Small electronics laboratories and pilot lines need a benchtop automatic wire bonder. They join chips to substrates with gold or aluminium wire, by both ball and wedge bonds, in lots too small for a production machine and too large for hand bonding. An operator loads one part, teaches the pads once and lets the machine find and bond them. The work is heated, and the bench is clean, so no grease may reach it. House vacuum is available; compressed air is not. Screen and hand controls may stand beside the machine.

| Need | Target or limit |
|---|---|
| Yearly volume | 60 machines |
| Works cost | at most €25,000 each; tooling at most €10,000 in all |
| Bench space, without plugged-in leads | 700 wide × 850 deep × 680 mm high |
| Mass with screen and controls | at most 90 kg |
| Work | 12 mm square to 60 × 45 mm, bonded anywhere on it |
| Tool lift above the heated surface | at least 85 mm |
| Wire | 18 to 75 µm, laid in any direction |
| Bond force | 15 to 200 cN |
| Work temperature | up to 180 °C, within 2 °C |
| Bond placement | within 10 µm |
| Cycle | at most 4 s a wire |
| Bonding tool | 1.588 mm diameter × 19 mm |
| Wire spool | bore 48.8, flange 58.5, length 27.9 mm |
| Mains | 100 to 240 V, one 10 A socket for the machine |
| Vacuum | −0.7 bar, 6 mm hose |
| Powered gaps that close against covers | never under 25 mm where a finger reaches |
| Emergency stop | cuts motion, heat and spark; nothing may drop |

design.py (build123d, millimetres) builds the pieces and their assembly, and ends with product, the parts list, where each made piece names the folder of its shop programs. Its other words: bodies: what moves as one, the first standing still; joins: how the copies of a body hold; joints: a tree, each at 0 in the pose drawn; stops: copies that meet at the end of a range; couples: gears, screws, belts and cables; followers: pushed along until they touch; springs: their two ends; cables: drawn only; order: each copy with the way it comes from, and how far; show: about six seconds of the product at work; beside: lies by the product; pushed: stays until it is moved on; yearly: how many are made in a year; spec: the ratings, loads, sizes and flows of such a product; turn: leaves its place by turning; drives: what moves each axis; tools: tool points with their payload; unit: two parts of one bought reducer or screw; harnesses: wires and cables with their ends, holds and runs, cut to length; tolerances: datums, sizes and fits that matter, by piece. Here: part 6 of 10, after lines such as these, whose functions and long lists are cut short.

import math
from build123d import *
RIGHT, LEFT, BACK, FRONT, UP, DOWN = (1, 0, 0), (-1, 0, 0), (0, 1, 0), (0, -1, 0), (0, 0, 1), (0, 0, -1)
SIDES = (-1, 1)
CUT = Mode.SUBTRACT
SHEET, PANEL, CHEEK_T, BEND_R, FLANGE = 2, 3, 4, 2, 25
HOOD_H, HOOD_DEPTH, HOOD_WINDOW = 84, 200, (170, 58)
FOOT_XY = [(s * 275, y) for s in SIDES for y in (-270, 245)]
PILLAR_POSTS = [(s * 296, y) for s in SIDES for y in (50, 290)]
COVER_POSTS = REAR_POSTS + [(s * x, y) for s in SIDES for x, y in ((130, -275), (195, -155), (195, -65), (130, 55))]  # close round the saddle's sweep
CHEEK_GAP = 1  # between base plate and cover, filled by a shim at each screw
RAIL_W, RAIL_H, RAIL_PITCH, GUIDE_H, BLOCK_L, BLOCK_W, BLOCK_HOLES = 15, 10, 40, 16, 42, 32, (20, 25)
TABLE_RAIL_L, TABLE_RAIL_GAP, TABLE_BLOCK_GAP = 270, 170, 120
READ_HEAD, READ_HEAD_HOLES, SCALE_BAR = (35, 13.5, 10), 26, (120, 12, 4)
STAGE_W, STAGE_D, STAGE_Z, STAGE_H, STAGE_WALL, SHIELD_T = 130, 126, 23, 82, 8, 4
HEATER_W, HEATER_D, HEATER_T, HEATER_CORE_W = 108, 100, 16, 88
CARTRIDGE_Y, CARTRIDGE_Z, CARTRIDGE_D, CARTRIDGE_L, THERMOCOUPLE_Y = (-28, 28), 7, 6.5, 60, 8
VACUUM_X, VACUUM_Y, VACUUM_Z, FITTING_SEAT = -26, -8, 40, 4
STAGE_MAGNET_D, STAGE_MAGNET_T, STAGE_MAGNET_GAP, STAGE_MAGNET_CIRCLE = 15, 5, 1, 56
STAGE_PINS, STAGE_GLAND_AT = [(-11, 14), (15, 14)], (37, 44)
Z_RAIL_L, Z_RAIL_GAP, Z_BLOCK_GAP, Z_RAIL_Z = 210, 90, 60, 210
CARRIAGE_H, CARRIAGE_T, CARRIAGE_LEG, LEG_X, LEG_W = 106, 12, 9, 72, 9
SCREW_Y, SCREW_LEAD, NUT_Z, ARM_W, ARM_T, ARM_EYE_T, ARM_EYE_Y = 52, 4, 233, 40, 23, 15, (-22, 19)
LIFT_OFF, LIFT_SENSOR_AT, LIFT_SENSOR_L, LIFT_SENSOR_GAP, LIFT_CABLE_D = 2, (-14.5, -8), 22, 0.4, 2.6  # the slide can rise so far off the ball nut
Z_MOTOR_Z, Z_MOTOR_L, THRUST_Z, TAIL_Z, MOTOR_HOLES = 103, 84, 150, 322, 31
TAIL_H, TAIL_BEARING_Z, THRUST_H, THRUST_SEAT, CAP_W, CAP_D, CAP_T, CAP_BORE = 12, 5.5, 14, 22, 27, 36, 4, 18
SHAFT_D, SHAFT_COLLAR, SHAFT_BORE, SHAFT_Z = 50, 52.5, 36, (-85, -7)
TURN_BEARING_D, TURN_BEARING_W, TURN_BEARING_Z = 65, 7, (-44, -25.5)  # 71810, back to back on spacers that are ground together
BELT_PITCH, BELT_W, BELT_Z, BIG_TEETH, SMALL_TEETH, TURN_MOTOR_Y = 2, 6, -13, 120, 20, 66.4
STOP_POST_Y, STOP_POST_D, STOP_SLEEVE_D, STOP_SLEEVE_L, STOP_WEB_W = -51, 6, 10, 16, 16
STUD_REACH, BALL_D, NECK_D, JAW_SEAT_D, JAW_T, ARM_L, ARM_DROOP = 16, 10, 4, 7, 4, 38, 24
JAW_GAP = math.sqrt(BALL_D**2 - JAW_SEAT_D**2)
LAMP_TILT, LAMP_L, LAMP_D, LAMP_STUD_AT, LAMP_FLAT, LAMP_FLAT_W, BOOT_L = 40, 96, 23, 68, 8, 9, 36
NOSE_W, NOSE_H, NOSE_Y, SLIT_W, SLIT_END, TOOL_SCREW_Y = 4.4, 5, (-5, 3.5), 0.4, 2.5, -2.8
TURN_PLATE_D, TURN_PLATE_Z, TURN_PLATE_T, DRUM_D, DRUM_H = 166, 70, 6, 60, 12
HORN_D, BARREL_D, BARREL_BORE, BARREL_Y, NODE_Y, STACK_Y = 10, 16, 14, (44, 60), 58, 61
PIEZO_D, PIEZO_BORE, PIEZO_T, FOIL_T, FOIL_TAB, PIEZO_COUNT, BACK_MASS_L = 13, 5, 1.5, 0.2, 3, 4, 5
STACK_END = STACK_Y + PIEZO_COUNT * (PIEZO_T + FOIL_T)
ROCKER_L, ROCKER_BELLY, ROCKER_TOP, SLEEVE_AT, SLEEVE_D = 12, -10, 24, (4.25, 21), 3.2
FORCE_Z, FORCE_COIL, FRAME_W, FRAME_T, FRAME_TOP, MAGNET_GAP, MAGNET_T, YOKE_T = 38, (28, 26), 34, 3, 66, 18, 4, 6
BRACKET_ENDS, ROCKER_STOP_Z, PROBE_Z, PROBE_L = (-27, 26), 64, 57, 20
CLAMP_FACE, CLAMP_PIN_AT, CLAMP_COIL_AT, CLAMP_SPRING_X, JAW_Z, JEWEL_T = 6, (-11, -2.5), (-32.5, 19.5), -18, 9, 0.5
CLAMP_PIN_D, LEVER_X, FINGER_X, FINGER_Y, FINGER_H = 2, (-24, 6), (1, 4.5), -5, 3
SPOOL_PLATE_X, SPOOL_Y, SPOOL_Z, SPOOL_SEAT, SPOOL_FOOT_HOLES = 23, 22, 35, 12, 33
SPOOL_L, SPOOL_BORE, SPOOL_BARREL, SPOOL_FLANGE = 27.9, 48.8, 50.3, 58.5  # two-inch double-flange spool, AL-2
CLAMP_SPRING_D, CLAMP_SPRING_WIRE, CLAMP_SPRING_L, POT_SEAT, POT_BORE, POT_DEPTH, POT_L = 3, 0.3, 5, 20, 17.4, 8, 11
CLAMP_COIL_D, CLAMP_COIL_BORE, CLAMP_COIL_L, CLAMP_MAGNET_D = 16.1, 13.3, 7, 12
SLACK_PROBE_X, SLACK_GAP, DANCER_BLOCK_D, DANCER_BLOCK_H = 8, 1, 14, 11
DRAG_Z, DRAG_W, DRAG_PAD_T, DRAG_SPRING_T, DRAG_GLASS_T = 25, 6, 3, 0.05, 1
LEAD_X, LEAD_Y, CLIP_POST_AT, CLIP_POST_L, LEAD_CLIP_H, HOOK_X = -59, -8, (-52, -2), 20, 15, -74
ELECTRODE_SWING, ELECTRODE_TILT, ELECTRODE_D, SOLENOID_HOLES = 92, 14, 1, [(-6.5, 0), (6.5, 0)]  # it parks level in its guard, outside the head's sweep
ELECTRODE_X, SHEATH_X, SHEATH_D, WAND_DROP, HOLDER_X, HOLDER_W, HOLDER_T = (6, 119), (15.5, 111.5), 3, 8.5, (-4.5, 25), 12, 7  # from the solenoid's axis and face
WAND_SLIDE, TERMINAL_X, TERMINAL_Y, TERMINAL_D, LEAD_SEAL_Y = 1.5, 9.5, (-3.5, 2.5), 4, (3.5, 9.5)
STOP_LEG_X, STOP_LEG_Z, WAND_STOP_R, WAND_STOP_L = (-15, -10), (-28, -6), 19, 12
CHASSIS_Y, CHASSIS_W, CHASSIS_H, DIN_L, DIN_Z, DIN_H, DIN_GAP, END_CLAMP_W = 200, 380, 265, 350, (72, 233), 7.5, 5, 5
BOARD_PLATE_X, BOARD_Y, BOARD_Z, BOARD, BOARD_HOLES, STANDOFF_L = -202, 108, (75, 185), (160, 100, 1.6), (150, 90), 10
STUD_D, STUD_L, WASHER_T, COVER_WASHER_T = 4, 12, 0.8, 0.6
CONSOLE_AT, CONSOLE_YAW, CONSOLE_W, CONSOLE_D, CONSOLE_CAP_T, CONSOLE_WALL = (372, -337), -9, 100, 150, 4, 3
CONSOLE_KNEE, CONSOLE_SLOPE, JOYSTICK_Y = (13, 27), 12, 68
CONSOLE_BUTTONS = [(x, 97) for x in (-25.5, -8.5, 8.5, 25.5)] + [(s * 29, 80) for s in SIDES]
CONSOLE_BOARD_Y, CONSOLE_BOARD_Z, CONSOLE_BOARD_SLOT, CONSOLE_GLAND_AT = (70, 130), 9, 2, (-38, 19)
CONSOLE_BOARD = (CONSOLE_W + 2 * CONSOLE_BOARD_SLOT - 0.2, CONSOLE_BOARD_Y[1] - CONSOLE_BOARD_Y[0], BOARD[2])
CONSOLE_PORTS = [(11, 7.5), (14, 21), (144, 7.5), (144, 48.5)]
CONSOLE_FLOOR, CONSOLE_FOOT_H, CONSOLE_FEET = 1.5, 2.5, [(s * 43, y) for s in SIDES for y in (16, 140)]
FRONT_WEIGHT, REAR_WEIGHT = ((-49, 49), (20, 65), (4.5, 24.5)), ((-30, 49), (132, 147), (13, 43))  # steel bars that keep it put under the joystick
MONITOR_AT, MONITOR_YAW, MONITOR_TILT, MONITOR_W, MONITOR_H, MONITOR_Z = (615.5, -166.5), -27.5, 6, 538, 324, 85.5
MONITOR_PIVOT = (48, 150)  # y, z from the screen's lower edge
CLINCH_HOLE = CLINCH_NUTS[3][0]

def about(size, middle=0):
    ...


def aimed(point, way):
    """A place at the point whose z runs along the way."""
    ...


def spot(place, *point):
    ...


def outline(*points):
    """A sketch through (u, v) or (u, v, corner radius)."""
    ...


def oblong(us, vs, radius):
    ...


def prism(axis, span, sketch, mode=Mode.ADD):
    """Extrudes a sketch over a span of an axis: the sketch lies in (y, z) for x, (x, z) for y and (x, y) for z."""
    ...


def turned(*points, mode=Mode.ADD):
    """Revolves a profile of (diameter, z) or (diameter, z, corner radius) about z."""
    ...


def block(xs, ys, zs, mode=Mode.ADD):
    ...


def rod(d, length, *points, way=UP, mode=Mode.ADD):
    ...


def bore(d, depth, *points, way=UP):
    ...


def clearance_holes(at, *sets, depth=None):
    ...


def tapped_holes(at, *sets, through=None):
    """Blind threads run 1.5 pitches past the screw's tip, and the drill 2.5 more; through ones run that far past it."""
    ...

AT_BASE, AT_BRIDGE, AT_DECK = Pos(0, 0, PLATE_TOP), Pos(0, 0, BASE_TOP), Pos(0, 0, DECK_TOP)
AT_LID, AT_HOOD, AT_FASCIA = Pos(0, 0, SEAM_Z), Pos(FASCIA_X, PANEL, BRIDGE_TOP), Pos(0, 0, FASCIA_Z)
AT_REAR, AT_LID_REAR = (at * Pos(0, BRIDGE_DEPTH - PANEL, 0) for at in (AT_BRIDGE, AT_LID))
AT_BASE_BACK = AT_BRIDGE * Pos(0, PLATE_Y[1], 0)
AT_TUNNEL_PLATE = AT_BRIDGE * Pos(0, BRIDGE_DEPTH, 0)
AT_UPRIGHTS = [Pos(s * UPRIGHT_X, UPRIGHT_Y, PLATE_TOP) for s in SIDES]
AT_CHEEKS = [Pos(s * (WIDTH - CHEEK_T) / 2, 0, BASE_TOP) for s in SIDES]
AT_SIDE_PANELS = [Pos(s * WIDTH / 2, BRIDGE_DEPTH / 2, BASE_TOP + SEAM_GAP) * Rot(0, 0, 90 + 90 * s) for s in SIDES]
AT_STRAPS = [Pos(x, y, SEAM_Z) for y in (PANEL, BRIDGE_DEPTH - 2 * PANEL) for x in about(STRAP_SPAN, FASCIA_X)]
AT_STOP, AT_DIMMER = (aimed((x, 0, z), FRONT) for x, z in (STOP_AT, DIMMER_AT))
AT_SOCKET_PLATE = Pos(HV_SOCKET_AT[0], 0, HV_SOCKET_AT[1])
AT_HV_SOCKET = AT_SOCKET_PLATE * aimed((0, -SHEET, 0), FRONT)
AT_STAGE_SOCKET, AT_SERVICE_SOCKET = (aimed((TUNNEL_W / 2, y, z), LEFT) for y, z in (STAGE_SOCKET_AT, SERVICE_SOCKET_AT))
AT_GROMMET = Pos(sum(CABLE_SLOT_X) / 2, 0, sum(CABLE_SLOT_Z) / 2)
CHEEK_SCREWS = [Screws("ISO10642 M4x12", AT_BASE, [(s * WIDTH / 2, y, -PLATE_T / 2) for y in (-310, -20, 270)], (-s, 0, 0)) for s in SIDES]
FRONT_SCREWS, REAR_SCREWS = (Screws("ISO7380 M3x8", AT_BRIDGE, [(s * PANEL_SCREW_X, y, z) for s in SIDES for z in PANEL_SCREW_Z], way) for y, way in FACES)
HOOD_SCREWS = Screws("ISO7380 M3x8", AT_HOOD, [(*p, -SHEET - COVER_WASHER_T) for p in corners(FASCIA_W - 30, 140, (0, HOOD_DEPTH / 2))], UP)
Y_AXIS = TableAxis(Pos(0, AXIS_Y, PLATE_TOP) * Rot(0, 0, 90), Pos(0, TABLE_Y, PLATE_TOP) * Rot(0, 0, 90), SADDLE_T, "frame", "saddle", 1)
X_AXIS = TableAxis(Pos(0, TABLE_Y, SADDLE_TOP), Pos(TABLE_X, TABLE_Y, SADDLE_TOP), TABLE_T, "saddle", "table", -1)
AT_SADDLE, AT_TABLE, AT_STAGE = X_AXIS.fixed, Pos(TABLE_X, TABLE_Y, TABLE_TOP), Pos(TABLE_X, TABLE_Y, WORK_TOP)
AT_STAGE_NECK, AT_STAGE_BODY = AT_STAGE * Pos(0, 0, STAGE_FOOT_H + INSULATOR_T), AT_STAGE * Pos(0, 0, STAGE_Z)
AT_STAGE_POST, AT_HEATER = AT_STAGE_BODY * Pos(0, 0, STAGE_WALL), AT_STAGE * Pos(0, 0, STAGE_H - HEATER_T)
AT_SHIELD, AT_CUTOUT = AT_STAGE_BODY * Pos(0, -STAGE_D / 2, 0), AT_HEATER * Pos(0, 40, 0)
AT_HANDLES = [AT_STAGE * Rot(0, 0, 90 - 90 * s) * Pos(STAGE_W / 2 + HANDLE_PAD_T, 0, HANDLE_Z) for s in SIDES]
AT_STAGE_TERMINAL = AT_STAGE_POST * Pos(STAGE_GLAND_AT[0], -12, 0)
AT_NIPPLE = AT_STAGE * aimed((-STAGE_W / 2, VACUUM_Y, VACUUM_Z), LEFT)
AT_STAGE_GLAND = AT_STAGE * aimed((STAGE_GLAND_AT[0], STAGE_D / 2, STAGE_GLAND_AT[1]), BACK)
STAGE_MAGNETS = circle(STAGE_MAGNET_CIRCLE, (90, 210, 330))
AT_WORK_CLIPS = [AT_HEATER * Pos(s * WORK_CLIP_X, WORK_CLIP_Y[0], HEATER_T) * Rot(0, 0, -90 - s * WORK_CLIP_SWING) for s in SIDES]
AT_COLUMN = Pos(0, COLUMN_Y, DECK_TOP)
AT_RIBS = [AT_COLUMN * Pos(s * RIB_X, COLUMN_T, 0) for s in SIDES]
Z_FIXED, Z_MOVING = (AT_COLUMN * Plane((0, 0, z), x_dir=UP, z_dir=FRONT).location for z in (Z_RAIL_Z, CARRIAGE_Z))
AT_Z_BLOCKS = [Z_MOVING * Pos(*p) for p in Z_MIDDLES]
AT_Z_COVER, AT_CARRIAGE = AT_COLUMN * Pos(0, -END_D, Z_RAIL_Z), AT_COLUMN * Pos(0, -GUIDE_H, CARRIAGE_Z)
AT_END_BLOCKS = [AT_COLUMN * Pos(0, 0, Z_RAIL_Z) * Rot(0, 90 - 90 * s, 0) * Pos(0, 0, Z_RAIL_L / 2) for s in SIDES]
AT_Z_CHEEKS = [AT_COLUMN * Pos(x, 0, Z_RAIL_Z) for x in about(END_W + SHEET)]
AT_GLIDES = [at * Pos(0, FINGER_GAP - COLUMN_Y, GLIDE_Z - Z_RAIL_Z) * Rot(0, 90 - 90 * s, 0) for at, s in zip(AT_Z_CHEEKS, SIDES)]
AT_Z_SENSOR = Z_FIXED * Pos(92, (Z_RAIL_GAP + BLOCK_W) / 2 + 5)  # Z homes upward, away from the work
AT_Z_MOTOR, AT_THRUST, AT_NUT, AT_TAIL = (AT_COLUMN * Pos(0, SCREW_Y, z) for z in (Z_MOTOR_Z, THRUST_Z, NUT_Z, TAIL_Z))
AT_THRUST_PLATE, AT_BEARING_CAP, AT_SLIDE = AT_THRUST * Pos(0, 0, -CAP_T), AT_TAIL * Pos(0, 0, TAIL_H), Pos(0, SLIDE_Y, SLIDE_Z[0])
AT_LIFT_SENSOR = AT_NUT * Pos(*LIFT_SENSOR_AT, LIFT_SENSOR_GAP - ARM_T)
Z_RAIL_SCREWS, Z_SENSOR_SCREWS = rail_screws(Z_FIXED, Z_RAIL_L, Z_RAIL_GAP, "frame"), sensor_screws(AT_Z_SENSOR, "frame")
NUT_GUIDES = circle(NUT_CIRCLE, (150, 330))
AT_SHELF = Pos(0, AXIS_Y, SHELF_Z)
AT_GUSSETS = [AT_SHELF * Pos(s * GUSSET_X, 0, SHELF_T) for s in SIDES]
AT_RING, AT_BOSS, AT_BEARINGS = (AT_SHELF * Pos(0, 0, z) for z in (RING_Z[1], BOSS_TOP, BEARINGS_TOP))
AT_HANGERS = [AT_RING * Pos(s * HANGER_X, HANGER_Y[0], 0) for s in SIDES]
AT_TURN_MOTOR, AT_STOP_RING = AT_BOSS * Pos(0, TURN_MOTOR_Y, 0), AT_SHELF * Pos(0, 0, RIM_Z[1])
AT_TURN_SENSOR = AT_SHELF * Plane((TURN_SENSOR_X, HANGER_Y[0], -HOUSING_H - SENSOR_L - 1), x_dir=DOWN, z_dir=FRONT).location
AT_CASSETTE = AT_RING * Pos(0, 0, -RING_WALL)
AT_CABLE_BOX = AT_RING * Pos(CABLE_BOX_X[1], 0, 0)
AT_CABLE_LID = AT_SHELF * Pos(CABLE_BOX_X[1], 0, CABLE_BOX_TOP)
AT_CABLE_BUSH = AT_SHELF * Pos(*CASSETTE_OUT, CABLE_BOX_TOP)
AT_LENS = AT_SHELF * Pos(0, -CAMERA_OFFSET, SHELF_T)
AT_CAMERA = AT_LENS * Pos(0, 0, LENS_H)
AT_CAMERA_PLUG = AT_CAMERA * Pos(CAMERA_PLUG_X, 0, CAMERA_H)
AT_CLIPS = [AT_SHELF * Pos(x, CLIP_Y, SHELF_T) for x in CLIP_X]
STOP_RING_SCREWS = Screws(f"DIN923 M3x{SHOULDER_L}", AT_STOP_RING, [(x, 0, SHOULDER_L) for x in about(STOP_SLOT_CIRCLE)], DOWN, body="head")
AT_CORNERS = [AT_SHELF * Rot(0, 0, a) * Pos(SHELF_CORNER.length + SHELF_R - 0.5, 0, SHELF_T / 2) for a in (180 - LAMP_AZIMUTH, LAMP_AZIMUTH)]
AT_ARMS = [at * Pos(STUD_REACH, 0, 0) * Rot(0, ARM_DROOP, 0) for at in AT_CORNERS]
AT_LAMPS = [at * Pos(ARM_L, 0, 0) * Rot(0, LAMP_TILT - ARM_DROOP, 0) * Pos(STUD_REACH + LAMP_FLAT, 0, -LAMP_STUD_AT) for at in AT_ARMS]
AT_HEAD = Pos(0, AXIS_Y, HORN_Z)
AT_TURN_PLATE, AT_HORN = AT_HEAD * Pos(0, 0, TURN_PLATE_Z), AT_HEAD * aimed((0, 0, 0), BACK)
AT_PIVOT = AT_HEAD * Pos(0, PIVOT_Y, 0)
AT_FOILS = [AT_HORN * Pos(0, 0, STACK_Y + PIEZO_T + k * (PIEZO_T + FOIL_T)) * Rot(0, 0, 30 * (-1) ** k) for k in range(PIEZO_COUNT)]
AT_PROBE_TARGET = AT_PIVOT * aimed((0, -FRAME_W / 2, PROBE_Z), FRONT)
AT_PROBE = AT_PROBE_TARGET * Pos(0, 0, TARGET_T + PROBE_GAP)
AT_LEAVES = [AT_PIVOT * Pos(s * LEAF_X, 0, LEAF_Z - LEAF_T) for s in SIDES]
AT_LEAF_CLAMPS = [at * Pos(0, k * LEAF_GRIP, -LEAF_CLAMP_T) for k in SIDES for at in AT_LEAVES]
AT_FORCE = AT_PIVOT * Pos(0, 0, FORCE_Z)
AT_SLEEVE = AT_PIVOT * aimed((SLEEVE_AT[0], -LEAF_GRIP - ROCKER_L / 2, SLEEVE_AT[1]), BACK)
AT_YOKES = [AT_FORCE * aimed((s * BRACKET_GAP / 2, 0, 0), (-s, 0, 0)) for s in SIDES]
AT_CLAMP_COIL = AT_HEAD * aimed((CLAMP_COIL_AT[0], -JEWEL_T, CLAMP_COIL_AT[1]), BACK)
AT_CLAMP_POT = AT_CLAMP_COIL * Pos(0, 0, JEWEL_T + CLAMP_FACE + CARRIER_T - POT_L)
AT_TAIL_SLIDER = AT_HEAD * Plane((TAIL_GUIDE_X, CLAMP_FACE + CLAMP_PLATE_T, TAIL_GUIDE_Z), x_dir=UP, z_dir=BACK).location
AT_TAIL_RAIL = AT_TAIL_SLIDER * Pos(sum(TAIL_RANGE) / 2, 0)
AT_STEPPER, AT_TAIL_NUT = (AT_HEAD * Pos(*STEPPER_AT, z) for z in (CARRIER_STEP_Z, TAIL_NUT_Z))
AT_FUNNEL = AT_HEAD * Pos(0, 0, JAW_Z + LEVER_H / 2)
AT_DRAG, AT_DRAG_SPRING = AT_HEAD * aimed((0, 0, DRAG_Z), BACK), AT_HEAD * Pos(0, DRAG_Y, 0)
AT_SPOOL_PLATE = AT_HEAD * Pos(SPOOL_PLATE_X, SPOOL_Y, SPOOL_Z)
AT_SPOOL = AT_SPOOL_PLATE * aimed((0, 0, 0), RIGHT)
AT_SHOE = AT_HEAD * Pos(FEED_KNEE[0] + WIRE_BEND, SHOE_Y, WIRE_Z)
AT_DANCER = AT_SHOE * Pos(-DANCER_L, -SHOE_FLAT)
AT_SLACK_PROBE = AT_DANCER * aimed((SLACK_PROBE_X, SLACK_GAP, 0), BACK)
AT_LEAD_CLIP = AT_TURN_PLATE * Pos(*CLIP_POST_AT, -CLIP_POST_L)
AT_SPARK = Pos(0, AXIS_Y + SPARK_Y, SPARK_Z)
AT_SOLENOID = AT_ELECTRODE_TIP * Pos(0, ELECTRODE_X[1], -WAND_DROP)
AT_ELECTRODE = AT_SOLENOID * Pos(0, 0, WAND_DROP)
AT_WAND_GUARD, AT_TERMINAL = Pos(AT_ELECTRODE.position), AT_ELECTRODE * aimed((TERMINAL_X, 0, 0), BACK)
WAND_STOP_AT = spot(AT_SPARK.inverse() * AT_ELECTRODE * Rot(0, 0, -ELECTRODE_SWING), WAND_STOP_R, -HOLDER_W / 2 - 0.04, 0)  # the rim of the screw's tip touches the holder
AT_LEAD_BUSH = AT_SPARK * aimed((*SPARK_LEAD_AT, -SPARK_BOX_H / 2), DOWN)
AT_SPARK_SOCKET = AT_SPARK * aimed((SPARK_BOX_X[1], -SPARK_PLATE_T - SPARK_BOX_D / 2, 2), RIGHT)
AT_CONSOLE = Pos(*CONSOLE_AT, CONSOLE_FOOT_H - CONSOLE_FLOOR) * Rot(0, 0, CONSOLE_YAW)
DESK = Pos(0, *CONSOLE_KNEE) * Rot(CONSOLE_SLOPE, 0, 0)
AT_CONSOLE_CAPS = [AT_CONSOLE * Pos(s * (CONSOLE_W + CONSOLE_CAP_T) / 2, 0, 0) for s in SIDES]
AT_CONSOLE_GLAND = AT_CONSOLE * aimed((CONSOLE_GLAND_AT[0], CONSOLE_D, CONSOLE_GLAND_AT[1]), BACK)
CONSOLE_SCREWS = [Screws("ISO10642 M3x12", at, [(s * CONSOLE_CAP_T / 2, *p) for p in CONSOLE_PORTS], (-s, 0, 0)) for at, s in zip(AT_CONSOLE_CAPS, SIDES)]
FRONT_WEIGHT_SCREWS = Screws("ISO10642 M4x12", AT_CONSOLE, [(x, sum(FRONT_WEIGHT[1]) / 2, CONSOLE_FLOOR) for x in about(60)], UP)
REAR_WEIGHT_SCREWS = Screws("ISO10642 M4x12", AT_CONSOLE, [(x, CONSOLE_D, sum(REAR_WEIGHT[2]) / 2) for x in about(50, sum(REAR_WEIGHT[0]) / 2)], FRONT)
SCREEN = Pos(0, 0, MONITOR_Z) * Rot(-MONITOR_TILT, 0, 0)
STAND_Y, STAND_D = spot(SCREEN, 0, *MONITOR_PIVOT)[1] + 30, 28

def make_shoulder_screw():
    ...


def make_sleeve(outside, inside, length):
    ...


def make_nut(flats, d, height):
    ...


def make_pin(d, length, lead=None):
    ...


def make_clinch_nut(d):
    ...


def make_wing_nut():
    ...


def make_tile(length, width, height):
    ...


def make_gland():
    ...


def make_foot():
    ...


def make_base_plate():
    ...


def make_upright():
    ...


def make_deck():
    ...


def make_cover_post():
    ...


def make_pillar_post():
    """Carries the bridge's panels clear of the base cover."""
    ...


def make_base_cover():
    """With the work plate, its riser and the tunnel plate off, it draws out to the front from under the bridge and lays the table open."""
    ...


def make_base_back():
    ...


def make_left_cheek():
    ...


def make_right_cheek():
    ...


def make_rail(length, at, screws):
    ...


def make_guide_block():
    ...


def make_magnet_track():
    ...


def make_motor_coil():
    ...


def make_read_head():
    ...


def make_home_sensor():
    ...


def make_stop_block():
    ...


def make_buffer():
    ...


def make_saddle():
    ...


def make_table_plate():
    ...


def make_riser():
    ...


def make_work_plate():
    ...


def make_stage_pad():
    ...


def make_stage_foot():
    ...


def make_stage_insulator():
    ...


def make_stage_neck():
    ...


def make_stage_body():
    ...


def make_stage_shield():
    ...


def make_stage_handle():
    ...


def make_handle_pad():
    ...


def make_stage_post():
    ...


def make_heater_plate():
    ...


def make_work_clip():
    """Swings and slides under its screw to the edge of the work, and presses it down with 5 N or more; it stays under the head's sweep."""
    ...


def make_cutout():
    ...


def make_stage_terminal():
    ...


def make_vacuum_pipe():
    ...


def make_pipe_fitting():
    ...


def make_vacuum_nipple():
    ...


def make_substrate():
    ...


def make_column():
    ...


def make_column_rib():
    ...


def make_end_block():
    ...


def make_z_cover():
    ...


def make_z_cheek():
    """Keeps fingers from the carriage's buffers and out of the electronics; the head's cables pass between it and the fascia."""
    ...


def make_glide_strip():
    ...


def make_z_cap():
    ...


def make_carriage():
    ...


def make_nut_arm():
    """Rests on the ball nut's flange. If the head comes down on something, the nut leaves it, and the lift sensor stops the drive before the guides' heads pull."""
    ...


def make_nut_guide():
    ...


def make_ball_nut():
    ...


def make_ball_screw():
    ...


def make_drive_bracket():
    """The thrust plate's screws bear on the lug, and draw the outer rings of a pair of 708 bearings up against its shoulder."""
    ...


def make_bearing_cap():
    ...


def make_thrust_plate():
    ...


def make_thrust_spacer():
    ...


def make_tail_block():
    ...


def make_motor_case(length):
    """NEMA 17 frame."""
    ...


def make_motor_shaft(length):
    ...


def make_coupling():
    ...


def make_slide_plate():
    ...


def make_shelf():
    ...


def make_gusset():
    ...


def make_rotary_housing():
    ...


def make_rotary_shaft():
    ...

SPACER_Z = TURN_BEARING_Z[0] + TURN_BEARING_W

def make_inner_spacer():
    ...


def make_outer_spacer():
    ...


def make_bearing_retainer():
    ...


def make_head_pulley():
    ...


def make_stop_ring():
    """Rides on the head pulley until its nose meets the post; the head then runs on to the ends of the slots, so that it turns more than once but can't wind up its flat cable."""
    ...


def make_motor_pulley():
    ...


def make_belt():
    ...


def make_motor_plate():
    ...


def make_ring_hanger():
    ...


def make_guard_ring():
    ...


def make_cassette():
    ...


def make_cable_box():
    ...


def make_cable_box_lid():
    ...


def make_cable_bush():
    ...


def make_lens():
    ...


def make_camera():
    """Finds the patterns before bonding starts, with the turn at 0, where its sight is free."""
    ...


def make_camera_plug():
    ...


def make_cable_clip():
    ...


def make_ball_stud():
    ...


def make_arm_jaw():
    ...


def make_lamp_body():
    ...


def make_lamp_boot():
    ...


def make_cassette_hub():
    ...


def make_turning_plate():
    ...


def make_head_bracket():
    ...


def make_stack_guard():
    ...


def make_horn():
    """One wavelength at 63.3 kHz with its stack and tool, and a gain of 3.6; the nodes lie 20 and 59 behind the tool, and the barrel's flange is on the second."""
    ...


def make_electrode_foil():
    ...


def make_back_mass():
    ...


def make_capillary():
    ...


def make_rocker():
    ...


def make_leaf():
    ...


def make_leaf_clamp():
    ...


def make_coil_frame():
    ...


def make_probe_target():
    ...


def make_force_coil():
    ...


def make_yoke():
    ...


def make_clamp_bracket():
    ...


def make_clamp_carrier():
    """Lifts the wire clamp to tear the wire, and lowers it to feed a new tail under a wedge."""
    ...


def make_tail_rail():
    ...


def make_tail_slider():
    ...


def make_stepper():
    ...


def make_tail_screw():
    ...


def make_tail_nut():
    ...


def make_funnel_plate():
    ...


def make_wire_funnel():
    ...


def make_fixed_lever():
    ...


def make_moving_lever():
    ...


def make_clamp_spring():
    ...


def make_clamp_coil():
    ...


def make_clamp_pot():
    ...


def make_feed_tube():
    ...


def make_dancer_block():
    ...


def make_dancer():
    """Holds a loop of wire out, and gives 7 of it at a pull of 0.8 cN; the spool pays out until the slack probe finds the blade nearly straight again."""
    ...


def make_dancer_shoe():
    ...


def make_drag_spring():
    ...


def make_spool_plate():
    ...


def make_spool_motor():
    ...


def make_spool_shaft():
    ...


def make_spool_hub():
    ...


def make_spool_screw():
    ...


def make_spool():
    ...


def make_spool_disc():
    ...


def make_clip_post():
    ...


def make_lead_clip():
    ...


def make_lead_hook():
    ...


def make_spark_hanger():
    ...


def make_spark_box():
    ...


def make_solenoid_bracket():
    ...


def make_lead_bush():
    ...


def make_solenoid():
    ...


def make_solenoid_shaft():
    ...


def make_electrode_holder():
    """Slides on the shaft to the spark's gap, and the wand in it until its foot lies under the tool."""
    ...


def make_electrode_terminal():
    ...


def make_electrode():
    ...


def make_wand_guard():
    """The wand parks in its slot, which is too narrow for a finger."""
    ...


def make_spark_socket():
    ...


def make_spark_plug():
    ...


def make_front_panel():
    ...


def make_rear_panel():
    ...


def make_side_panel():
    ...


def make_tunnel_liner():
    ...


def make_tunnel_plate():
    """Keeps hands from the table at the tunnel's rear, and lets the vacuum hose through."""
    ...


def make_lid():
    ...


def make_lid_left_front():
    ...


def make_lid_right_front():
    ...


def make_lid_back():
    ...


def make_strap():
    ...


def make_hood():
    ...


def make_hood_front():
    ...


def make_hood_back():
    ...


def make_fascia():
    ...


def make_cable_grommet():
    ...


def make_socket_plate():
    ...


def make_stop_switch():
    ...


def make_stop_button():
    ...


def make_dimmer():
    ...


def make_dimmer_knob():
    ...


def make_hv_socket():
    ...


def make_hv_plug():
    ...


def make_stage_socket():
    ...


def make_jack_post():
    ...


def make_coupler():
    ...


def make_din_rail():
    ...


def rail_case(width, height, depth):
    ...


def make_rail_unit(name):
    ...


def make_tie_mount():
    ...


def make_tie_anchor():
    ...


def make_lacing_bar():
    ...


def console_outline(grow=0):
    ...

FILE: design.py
def make_console_body():
    with BuildPart() as body:
        prism("x", about(CONSOLE_W), console_outline())
        prism("x", about(CONSOLE_W), console_outline(-CONSOLE_WALL), CUT)
        rod(9, CONSOLE_W, *[(-CONSOLE_W / 2, *p) for p in CONSOLE_PORTS], way=RIGHT)
        with Locations(DESK):
            bore(28.2, CONSOLE_WALL, (0, JOYSTICK_Y, 0), way=DOWN)
            bore(10.1, CONSOLE_WALL, *[(*p, 0) for p in CONSOLE_BUTTONS], way=DOWN)
        with Locations(AT_CONSOLE.inverse() * AT_CONSOLE_GLAND):
            bore(10, CONSOLE_WALL, way=DOWN)
        tapped_holes(AT_CONSOLE, *CONSOLE_SCREWS)
        clearance_holes(AT_CONSOLE, FRONT_WEIGHT_SCREWS, REAR_WEIGHT_SCREWS)
    return body.part


def console_weight(spans, screws):
    with BuildPart() as weight:
        block(*spans)
        tapped_holes(AT_CONSOLE, screws)
    return weight.part


def make_front_weight():
    return console_weight(FRONT_WEIGHT, FRONT_WEIGHT_SCREWS)


def make_rear_weight():
    return console_weight(REAR_WEIGHT, REAR_WEIGHT_SCREWS)


def make_console_left_cap():
    with BuildPart() as cap:
        prism("x", about(CONSOLE_CAP_T), console_outline(1.5))
        slot = oblong((CONSOLE_BOARD_Y[0] - 0.8, CONSOLE_BOARD_Y[1] + 0.8), about(BOARD[2] + 0.1, CONSOLE_BOARD_Z + BOARD[2] / 2), 0.8)
        prism("x", (CONSOLE_CAP_T / 2 - CONSOLE_BOARD_SLOT, CONSOLE_CAP_T / 2), slot, CUT)
        clearance_holes(AT_CONSOLE_CAPS[0], CONSOLE_SCREWS[0])
    return cap.part


def make_console_right_cap():
    with BuildPart() as cap:
        mirror(make_console_left_cap(), Plane.YZ)
    return cap.part


def make_console_board():
    return make_tile(*CONSOLE_BOARD)


def make_joystick_base():
    with BuildPart() as base:
        prism("z", (0, 4), oblong(about(38), about(38), 4))
        chamfer(base.faces().sort_by(Axis.Z)[-1].edges(), 1.5)
        turned((0, -20), (28, -20), (28, 4), (22, 4), (15, 7), (0, 7))
        with Locations((0, 0, 4)):
            Sphere(6.05, mode=CUT)
    return base.part


def make_joystick_lever():
    with BuildPart() as lever:
        Sphere(6)
        turned((0, 0), (4.5, 0), (4.5, 8), (7, 9), (10, 54, 1.5), (0, 54))
    return lever.part


def make_console_button():
    with BuildPart() as button:
        turned((0, -14), (9, -14), (10, -7), (10.9, -CONSOLE_WALL), (10, -CONSOLE_WALL), (10, 0), (12, 0), (12, 2), (9, 2), (9, 3.5, 1), (0, 3.5))
    return button.part


SCREEN_X, SCREEN_Z = about(MONITOR_W - 9), (17, MONITOR_H - 5)


def make_monitor():
    y, z = MONITOR_PIVOT
    with BuildPart() as monitor:
        prism("y", (0, 12), oblong(about(MONITOR_W), (0, MONITOR_H), 4))
        with BuildSketch(Plane.XZ.offset(-12)), Locations((0, z)):  # the back
            RectangleRounded(MONITOR_W - 60, 270, 30)
        with BuildSketch(Plane.XZ.offset(-34)), Locations((0, z)):
            RectangleRounded(MONITOR_W - 180, 210, 30)
        loft()
        block(about(200), (2, 12), (-2.5, 0))  # loudspeaker bar
        block(SCREEN_X, (0, 2), SCREEN_Z, CUT)
        for s in SIDES:
            prism("x", (s * 20.1, s * 32), outline((30, z - 12), (y + 12, z - 12, 11), (y + 12, z + 12, 11), (30, z + 12)))
        rod(10, 50, (-25, y, z), way=RIGHT)
    return monitor.part


def make_monitor_screen():
    with BuildPart() as screen:
        block(SCREEN_X, (0.3, 2), SCREEN_Z)
    return screen.part


def stand_section():
    return oblong(about(78), about(STAND_D, STAND_Y), 10)


def make_monitor_stand():
    _, y, z = spot(SCREEN, 0, *MONITOR_PIVOT)
    with BuildPart() as stand:
        prism("z", (8, z + 30), stand_section())
        prism("x", about(40), outline((y - 11, z - 11, 10), (y + 20, z - 11), (y + 20, z + 11), (y - 11, z + 11, 10)))
        bore(10, 40, (-20, y, z), way=RIGHT)
        bore(48, 40, (0, y + 10, 63), way=BACK)  # cable hole
    return stand.part


def make_monitor_foot():
    with BuildPart() as foot:
        prism("x", about(274), outline((-42, 0), (147, 0), (147, 14), (-42, 3)))
        fillet(foot.edges().filter_by(Axis.Z), 4)
        prism("z", (8, 14), stand_section(), CUT)
    return foot.part


# ---------------------------------------------------------------- assembly

if __name__ == "__main__":
    foot, upright, post, lacing_bar = make_foot(), make_upright(), make_cover_post(), make_lacing_bar()
    table_rail, z_rail = make_rail(TABLE_RAIL_L, X_AXIS.rails[0], X_AXIS.rail_screws), make_rail(Z_RAIL_L, Z_FIXED * Pos(0, Z_RAIL_GAP / 2), Z_RAIL_SCREWS)
    guide_block, track, motor_coil, read_head, scale_bar = make_guide_block(), make_magnet_track(), make_motor_coil(), make_read_head(), make_tile(*SCALE_BAR)
    stop_block, buffer, home_sensor, z_cheek, z_cap = make_stop_block(), make_buffer(), make_home_sensor(), make_z_cheek(), make_z_cap()
    handle, cartridge, stage_pin, gland = make_stage_handle(), make_pin(CARTRIDGE_D - 0.04, CARTRIDGE_L, 0.3), make_pin(3, 8), make_gland()
    rib, end_block, thrust_inner, thrust_outer = make_column_rib(), make_end_block(), make_sleeve(12.5, 8, 7), make_sleeve(22, 12.56, 7)
    gusset, hanger, cable_clip = make_gusset(), make_ring_hanger(), make_cable_clip()
    turn_inner, turn_outer = make_sleeve(55, SHAFT_D, TURN_BEARING_W), make_sleeve(TURN_BEARING_D, 55.06, TURN_BEARING_W)
    ball_stud, arm_jaw, wing_nut, shoulder_screw = make_ball_stud(), make_arm_jaw(), make_wing_nut(), make_shoulder_screw()
    lamp_body, lamp_led, lamp_boot = make_lamp_body(), make_pin(17.9, 12, 0.5), make_lamp_boot()
    piezo, foil, leaf, leaf_clamp = make_sleeve(PIEZO_D, PIEZO_BORE, PIEZO_T), make_electrode_foil(), make_leaf(), make_leaf_clamp()
    yoke, force_magnet, jewel = make_yoke(), make_tile(12, 18, MAGNET_T), make_tile(3, 3, JEWEL_T)
    side_panel, strap, clinch_nut, coupler, thin_nut = make_side_panel(), make_strap(), make_clinch_nut(3), make_coupler(), make_nut(16, 10, 5)
    din_rail, axis_drive, standoff, console_button = make_din_rail(), make_rail_unit("Axis drive"), make_sleeve(CLINCH_HOLE, 3, STANDOFF_L), make_console_button()
    lock_nut, tie_mount, axes = make_nut(5.5, 3, 1.5), make_tie_mount(), (Y_AXIS, X_AXIS)

    earth_stud, earth_washer, earth_nut = make_pin(STUD_D, STUD_L, 0.1), make_sleeve(8, 4.3, WASHER_T), make_nut(7, STUD_D, 3.2)
    handle_pad, chassis_nut, end_clamp = make_handle_pad(), make_clinch_nut(4), rail_case(END_CLAMP_W, 48, 28)
    cover_washer, fan_nut = make_sleeve(6, 3.2, COVER_WASHER_T), make_nut(7, 4, 5)
    pillar_post, cheek_shim, stage_magnet, nut_guide = make_pillar_post(), make_sleeve(12, 4.3, CHEEK_GAP), make_pin(STAGE_MAGNET_D, STAGE_MAGNET_T, 0.2), make_nut_guide()
    glide_strip, probe, probe_nut, jack_post, tie_anchor = make_glide_strip(), make_pin(4, PROBE_L), make_nut(7, 4, 2), make_jack_post(), make_tie_anchor()
    console_foot, work_clip = make_pin(12, CONSOLE_FOOT_H, 0.5), make_work_clip()
    assembly = Compound(children=[
        AT_BASE * make_base_plate(),  # Base plate-1
        *[Pos(*p) * foot for p in FOOT_XY],  # Foot
        *[at * upright for at in AT_UPRIGHTS],  # Upright
        AT_DECK * make_deck(),  # Deck-1
        *[AT_BASE * Pos(*p) * post for p in COVER_POSTS],  # Cover post
        *[AT_BASE * Pos(*p) * pillar_post for p in PILLAR_POSTS],  # Pillar post
        AT_BASE_BACK * make_base_back(),  # Base back-1
        *[at * aimed((0, 0, -CHEEK_T), DOWN) * cheek_shim for screws in CHEEK_SCREWS for at in screws.places],  # Cheek shim
        AT_BRIDGE * make_base_cover(),  # Base cover-1
        AT_CHEEKS[0] * make_left_cheek(),  # Left cheek-1
        AT_CHEEKS[1] * make_right_cheek(),  # Right cheek-1

        *[at * table_rail for axis in axes for at in axis.rails],  # Table rail
        *[at * guide_block for axis in axes for at in axis.blocks],  # Table block
        *[axis.fixed * motor_coil for axis in axes],  # Motor coil
        *[axis.moving * track for axis in axes],  # Magnet track
        *[axis.reader * read_head for axis in axes],  # Read head
        *[axis.scale * Rot(180, 0, 0) * scale_bar for axis in axes],  # Scale
        *[at * stop_block for axis in axes for at in axis.stops],  # Stop block
        *[at * buffer for axis in axes for at in axis.buffers],  # Buffer
        *[axis.sensor * home_sensor for axis in axes],  # Home sensor
        AT_SADDLE * make_saddle(),  # Saddle-1
        AT_TABLE * make_table_plate(),  # Table plate-1
        AT_TABLE * make_riser(),  # Riser-1
        AT_STAGE * make_work_plate(),  # Work plate-1

        AT_STAGE * make_stage_pad(),  # Stage pad-1
        AT_STAGE * make_stage_foot(),  # Stage foot-1
        *[AT_STAGE * Pos(*p, STAGE_MAGNET_GAP) * stage_magnet for p in STAGE_MAGNETS],  # Stage magnet
        AT_STAGE_NECK * make_stage_insulator(),  # Stage insulator-1
        AT_STAGE_NECK * make_stage_neck(),  # Stage neck-1
        AT_STAGE_BODY * make_stage_body(),  # Stage body-1
        AT_SHIELD * make_stage_shield(),  # Stage shield-1
        *[at * handle for at in AT_HANDLES],  # Stage handle
        *[at * handle_pad for at in AT_HANDLES],  # Handle pad
        AT_STAGE_POST * make_stage_post(),  # Stage post-1
        AT_HEATER * make_heater_plate(),  # Heater plate-1
        *[AT_HEATER * aimed((CARTRIDGE_L / 2, y, CARTRIDGE_Z), LEFT) * cartridge for y in CARTRIDGE_Y],  # Cartridge
        AT_HEATER * aimed((HEATER_CORE_W / 2 + 2, THERMOCOUPLE_Y, CARTRIDGE_Z), LEFT) * make_pin(3, 30),  # Thermocouple-1
        AT_CUTOUT * make_cutout(),  # Cutout-1
        AT_STAGE_TERMINAL * make_stage_terminal(),  # Stage terminal-1
        *[AT_HEATER * Pos(*p, HEATER_T - 4) * stage_pin for p in STAGE_PINS],  # Stage pin
        AT_STAGE * Pos(VACUUM_X, VACUUM_Y, VACUUM_Z) * make_vacuum_pipe(),  # Vacuum pipe-1
        AT_HEATER * Pos(VACUUM_X, VACUUM_Y) * make_pipe_fitting(),  # Pipe fitting-1
        AT_NIPPLE * make_vacuum_nipple(),  # Vacuum nipple-1
        AT_STAGE_GLAND * gland,  # Gland-1
        AT_STAGE * Pos(-8, STAGE_PINS[0][1] - 1.5, STAGE_H) * make_substrate(),  # Substrate-1
        *[at * work_clip for at in AT_WORK_CLIPS],  # Work clip

        AT_COLUMN * make_column(),  # Column-1
        *[at * rib for at in AT_RIBS],  # Column rib
        *[Z_FIXED * Pos(0, y) * z_rail for y in about(Z_RAIL_GAP)],  # Z rail
        *[at * guide_block for at in AT_Z_BLOCKS],  # Z block
        *[at * end_block for at in AT_END_BLOCKS],  # End block
        *[at * aimed((0, -GUIDE_H - CARRIAGE_T / 2, 0), DOWN) * buffer for at in AT_END_BLOCKS],  # Buffer
        AT_Z_SENSOR * home_sensor,  # Home sensor-3
        AT_Z_COVER * make_z_cover(),  # Z cover-1
        *[at * z_cheek for at in AT_Z_CHEEKS],  # Z cheek
        *[at * glide_strip for at in AT_GLIDES],  # Glide strip

        *[at * z_cap for at in AT_END_BLOCKS],  # Z cap
        AT_CARRIAGE * make_carriage(),  # Carriage-1
        AT_NUT * make_nut_arm(),  # Nut arm-1
        AT_NUT * make_ball_nut(),  # Ball nut-1
        *[AT_NUT * Pos(*p, -ARM_T) * nut_guide for p in NUT_GUIDES],  # Nut guide
        AT_LIFT_SENSOR * make_pin(4, LIFT_SENSOR_L),  # Lift sensor-1
        AT_THRUST * make_ball_screw(),  # Ball screw-1
        AT_Z_MOTOR * make_drive_bracket(),  # Drive bracket-1
        *[AT_THRUST * Pos(0, 0, z) * thrust_inner for z in (0, 7)],  # Thrust bearing inner
        *[AT_THRUST * Pos(0, 0, z) * thrust_outer for z in (0, 7)],  # Thrust bearing outer
        AT_BEARING_CAP * make_bearing_cap(),  # Bearing cap-1
        AT_THRUST_PLATE * make_thrust_plate(),  # Thrust plate-1
        AT_THRUST * Pos(0, 0, -5) * make_thrust_spacer(),  # Thrust spacer-1
        AT_THRUST * Pos(0, 0, -9) * make_nut(13, 8, 4),  # Thrust nut-1
        AT_TAIL * make_tail_block(),  # Tail block-1
        AT_TAIL * Pos(0, 0, TAIL_BEARING_Z) * make_sleeve(10.2, 6, 6),  # Tail bearing inner-1
        AT_TAIL * Pos(0, 0, TAIL_BEARING_Z) * make_sleeve(19, 10.26, 6),  # Tail bearing outer-1
        AT_Z_MOTOR * make_motor_case(Z_MOTOR_L),  # Z motor case-1
        AT_Z_MOTOR * make_motor_shaft(20),  # Z motor shaft-1
        AT_Z_MOTOR * Pos(0, 0, 10) * make_coupling(),  # Coupling-1
        AT_SLIDE * make_slide_plate(),  # Slide plate-1

        AT_SHELF * make_shelf(),  # Shelf-1
        *[at * gusset for at in AT_GUSSETS],  # Gusset
        AT_SHELF * make_rotary_housing(),  # Rotary housing-1
        AT_SHELF * make_rotary_shaft(),  # Rotary shaft-1
        *[AT_SHELF * Pos(0, 0, z) * turn_inner for z in TURN_BEARING_Z],  # Turn bearing inner
        *[AT_SHELF * Pos(0, 0, z) * turn_outer for z in TURN_BEARING_Z],  # Turn bearing outer
        AT_SHELF * Pos(0, 0, SPACER_Z) * make_inner_spacer(),  # Inner spacer-1
        AT_SHELF * Pos(0, 0, SPACER_Z) * make_outer_spacer(),  # Outer spacer-1
        AT_BEARINGS * make_bearing_retainer(),  # Bearing retainer-1
        AT_BEARINGS * make_head_pulley(),  # Head pulley-1
        AT_STOP_RING * make_stop_ring(),  # Stop ring-1
        *[at * shoulder_screw for at in STOP_RING_SCREWS.places],  # Shoulder screw M3x2.5
        AT_BOSS * Pos(0, STOP_POST_Y) * make_sleeve(STOP_SLEEVE_D, STOP_POST_D, STOP_SLEEVE_L),  # Stop sleeve-1
        AT_SHELF * Pos(0, 0, BELT_Z) * make_belt(),  # Belt-1
        AT_TURN_MOTOR * make_motor_pulley(),  # Motor pulley-1
        AT_TURN_MOTOR * make_motor_plate(),  # Motor plate-1
        AT_TURN_MOTOR * make_motor_case(21),  # Turn motor case-1
        AT_TURN_MOTOR * make_motor_shaft(18),  # Turn motor shaft-1
        *[at * hanger for at in AT_HANGERS],  # Ring hanger
        AT_RING * make_guard_ring(),  # Guard ring-1
        AT_CASSETTE * make_cassette(),  # Cassette-1
        AT_TURN_PLATE * Pos(0, 0, TURN_PLATE_T) * make_cassette_hub(),  # Cassette hub-1
        AT_TURN_SENSOR * home_sensor,  # Turn sensor-1
        AT_CABLE_BOX * make_cable_box(),  # Cable box-1
        AT_CABLE_LID * make_cable_box_lid(),  # Cable box lid-1
        AT_CABLE_BUSH * make_cable_bush(),  # Cable bush-1
        AT_LENS * make_lens(),  # Lens-1
        AT_CAMERA * make_camera(),  # Camera-1
        AT_CAMERA_PLUG * make_camera_plug(),  # Camera plug-1
        *[at * cable_clip for at in AT_CLIPS],  # Cable clip
        *[at * Rot(0, 90, 0) * ball_stud for at in AT_CORNERS],  # Ball stud
        *[at * Pos(-LAMP_FLAT, 0, LAMP_STUD_AT) * Rot(0, -90, 0) * ball_stud for at in AT_LAMPS],  # Ball stud
        *[at * aimed((ARM_L / 2, s * JAW_GAP / 2, 0), (0, s, 0)) * arm_jaw for at in AT_ARMS for s in SIDES],  # Arm jaw
        *[at * aimed((ARM_L / 2, -s * (JAW_GAP / 2 + JAW_T), 0), (0, -s, 0)) * wing_nut for at, s in zip(AT_ARMS, SIDES)],  # Wing nut
        *[at * lamp_body for at in AT_LAMPS],  # Lamp body
        *[at * Pos(0, 0, 2) * lamp_led for at in AT_LAMPS],  # Lamp LED
        *[at * Pos(0, 0, LAMP_L) * lamp_boot for at in AT_LAMPS],  # Lamp boot

        AT_TURN_PLATE * make_turning_plate(),  # Turning plate-1
        AT_PIVOT * make_head_bracket(),  # Head bracket-1
        AT_PIVOT * make_rocker(),  # Rocker-1
        *[at * leaf for at in AT_LEAVES],  # Leaf
        *[at * leaf_clamp for at in AT_LEAF_CLAMPS],  # Leaf clamp
        AT_HORN * make_horn(),  # Horn-1
        *[AT_HORN * Pos(0, 0, STACK_Y + k * (PIEZO_T + FOIL_T)) * piezo for k in range(PIEZO_COUNT)],  # Piezo ring
        *[at * foil for at in AT_FOILS],  # Electrode foil
        AT_HORN * Pos(0, 0, STACK_END) * make_back_mass(),  # Back mass-1
        AT_HORN * Pos(0, 0, STACK_Y) * make_sleeve(PIEZO_BORE - 0.1, 4.1, STACK_END - STACK_Y - 0.3),  # Stack sleeve-1
        AT_PIVOT * make_stack_guard(),  # Stack guard-1
        AT_SLEEVE * make_sleeve(SLEEVE_D, 1.5, ROCKER_L),  # Lead sleeve-1
        AT_HEAD * Pos(0, 0, NOSE_H / 2) * make_capillary(),  # Capillary-1
        AT_FORCE * make_coil_frame(),  # Coil frame-1
        AT_FORCE * make_force_coil(),  # Force coil-1
        *[at * yoke for at in AT_YOKES],  # Yoke
        *[at * Pos(x, 0, YOKE_T) * force_magnet for at in AT_YOKES for x in about(MAGNET_GAP)],  # Force magnet
        AT_PROBE_TARGET * make_probe_target(),  # Probe target-1
        AT_PROBE * probe,  # Touchdown probe-1
        AT_PIVOT * aimed((0, BRACKET_ENDS[0], PROBE_Z), FRONT) * probe_nut,  # Probe nut-1
        *[AT_PIVOT * aimed((0, y, ROCKER_STOP_Z), (0, s, 0)) * lock_nut for y, s in zip(BRACKET_ENDS, SIDES)],  # Lock nut
        AT_HEAD * make_clamp_bracket(),  # Clamp bracket-1
        AT_TAIL_RAIL * make_tail_rail(),  # Tail rail-1
        AT_TAIL_SLIDER * make_tail_slider(),  # Tail slider-1
        AT_HEAD * make_clamp_carrier(),  # Clamp carrier-1
        AT_STEPPER * make_stepper(),  # Tail motor-1
        AT_STEPPER * make_tail_screw(),  # Tail screw-1
        AT_TAIL_NUT * make_tail_nut(),  # Tail nut-1
        AT_FUNNEL * make_funnel_plate(),  # Funnel plate-1
        AT_FUNNEL * make_wire_funnel(),  # Wire funnel-1
        AT_HEAD * make_fixed_lever(),  # Fixed lever-1
        AT_HEAD * make_moving_lever(),  # Moving lever-1
        *[AT_HEAD * aimed((0, 0, JAW_Z), way) * jewel for way in (BACK, FRONT)],  # Jewel
        AT_HEAD * Pos(*CLAMP_PIN_AT, JAW_Z - 6) * make_pin(CLAMP_PIN_D, 12),  # Clamp pin-1
        AT_HEAD * aimed((CLAMP_SPRING_X, -JEWEL_T, JAW_Z), BACK) * make_clamp_spring(),  # Clamp spring-1
        AT_CLAMP_COIL * make_clamp_coil(),  # Clamp coil-1
        AT_CLAMP_POT * make_clamp_pot(),  # Clamp pot-1
        AT_CLAMP_POT * make_pin(CLAMP_MAGNET_D, POT_DEPTH, 0.2),  # Clamp magnet-1
        AT_HEAD * make_feed_tube(),  # Feed tube-1
        AT_DANCER * make_dancer_block(),  # Dancer block-1
        AT_DANCER * make_dancer(),  # Dancer-1
        AT_SHOE * make_dancer_shoe(),  # Dancer shoe-1
        AT_SLACK_PROBE * probe,  # Slack probe-1
        AT_SLACK_PROBE * Pos(0, 0, DANCER_BLOCK_D - SLACK_GAP) * probe_nut,  # Probe nut-2
        AT_LIFT_SENSOR * Pos(0, 0, ARM_EYE_T - LIFT_SENSOR_GAP) * probe_nut,  # Probe nut-3
        AT_DRAG * make_tile(DRAG_W, DRAG_W, DRAG_GLASS_T),  # Drag glass-1
        AT_DRAG * Pos(0, 0, -DRAG_PAD_T) * make_pin(5, DRAG_PAD_T + 0.3, 0.2),  # Drag pad-1
        AT_DRAG_SPRING * make_drag_spring(),  # Drag spring-1
        AT_SPOOL_PLATE * make_spool_plate(),  # Spool plate-1
        AT_SPOOL * make_spool_motor(),  # Spool motor-1
        AT_SPOOL * make_spool_shaft(),  # Spool shaft-1
        AT_SPOOL * make_spool_hub(),  # Spool hub-1
        AT_SPOOL * Pos(0, 0, SPOOL_SEAT) * make_spool(),  # Spool-1
        AT_SPOOL * Pos(0, 0, SPOOL_SEAT + SPOOL_L) * make_spool_disc(),  # Spool disc-1
        AT_SPOOL * Pos(0, 0, SPOOL_SEAT + SPOOL_L + SHEET) * make_spool_screw(),  # Spool screw-1
        AT_LEAD_CLIP * make_clip_post(),  # Clip post-1
        AT_LEAD_CLIP * make_lead_clip(),  # Lead clip-1
        AT_TURN_PLATE * Pos(HOOK_X, LEAD_Y) * make_lead_hook(),  # Lead hook-1

        AT_SPARK * make_spark_hanger(),  # Spark hanger-1
        AT_SPARK * aimed((STOP_LEG_X[0], *WAND_STOP_AT[1:]), LEFT) * lock_nut,  # Lock nut-3
        AT_LEAD_BUSH * make_lead_bush(),  # Lead bush-1
        AT_SPARK * make_spark_box(),  # Spark box-1
        AT_SOLENOID * make_solenoid(),  # Solenoid-1
        AT_SOLENOID * make_solenoid_shaft(),  # Solenoid shaft-1
        AT_SPARK * make_solenoid_bracket(),  # Solenoid bracket-1
        AT_ELECTRODE * make_electrode_holder(),  # Electrode holder-1
        AT_TERMINAL * make_electrode_terminal(),  # Electrode terminal-1
        AT_TERMINAL * Pos(0, 0, LEAD_SEAL_Y[0]) * make_sleeve(TERMINAL_D + 0.6, 1, LEAD_SEAL_Y[1] - LEAD_SEAL_Y[0]),  # Lead seal-1
        AT_WAND_GUARD * make_wand_guard(),  # Wand guard-1
        AT_ELECTRODE * make_electrode(),  # Electrode-1
        AT_ELECTRODE * aimed((SHEATH_X[0], 0, 0), RIGHT) * make_sleeve(SHEATH_D, ELECTRODE_D + 0.1, SHEATH_X[1] - SHEATH_X[0]),  # Electrode sheath-1
        AT_SPARK_SOCKET * make_spark_socket(),  # Spark socket-1
        AT_SPARK_SOCKET * Pos(0, 0, 4) * make_spark_plug(),  # Spark plug-1

        AT_BRIDGE * make_front_panel(),  # Front panel-1
        AT_REAR * make_rear_panel(),  # Rear panel-1
        *[at * side_panel for at in AT_SIDE_PANELS],  # Side panel
        *[at * aimed((0, 0, -PANEL - SHEET), DOWN) * clinch_nut for pair in zip(FRONT_SCREWS.places, REAR_SCREWS.places) for at in pair],  # Clinch nut
        *[at * aimed((0, 0, -2 * SHEET - COVER_WASHER_T), DOWN) * clinch_nut for at in HOOD_SCREWS.places],  # Clinch nut
        AT_BRIDGE * make_tunnel_liner(),  # Tunnel liner-1
        AT_TUNNEL_PLATE * make_tunnel_plate(),  # Tunnel plate-1
        AT_LID * make_lid(),  # Lid-1
        AT_LID * make_lid_left_front(),  # Lid left front-1
        AT_LID * make_lid_right_front(),  # Lid right front-1
        AT_LID_REAR * make_lid_back(),  # Lid back-1
        *[at * strap for at in AT_STRAPS],  # Strap
        AT_HOOD * make_hood(),  # Hood-1
        AT_HOOD * make_hood_front(),  # Hood front-1
        AT_HOOD * Pos(0, HOOD_DEPTH - PANEL, 0) * make_hood_back(),  # Hood back-1
        AT_FASCIA * make_fascia(),  # Fascia-1
        AT_GROMMET * make_cable_grommet(),  # Cable grommet-1
        AT_SOCKET_PLATE * make_socket_plate(),  # Socket plate-1
        AT_STOP * make_stop_switch(),  # Stop switch-1
        AT_STOP * make_stop_button(),  # Stop button-1
        AT_STOP * aimed((0, 0, -PANEL), DOWN) * make_nut(27, 22, 6),  # Stop nut-1
        AT_DIMMER * make_dimmer(),  # Dimmer-1
        AT_DIMMER * make_dimmer_knob(),  # Dimmer knob-1
        AT_DIMMER * aimed((0, 0, -PANEL), DOWN) * thin_nut,  # Thin nut-1
        AT_HV_SOCKET * make_hv_socket(),  # HV socket-1
        AT_HV_SOCKET * aimed((0, 0, -PANEL - SHEET), DOWN) * thin_nut,  # Thin nut-2
        AT_HV_SOCKET * Pos(0, 0, 3) * make_hv_plug(),  # HV plug-1
        AT_STAGE_SOCKET * make_stage_socket(),  # Stage socket-1
        AT_STAGE_SOCKET * aimed((0, 0, -SHEET), DOWN) * make_nut(24, 20, 4),  # Stage socket nut-1
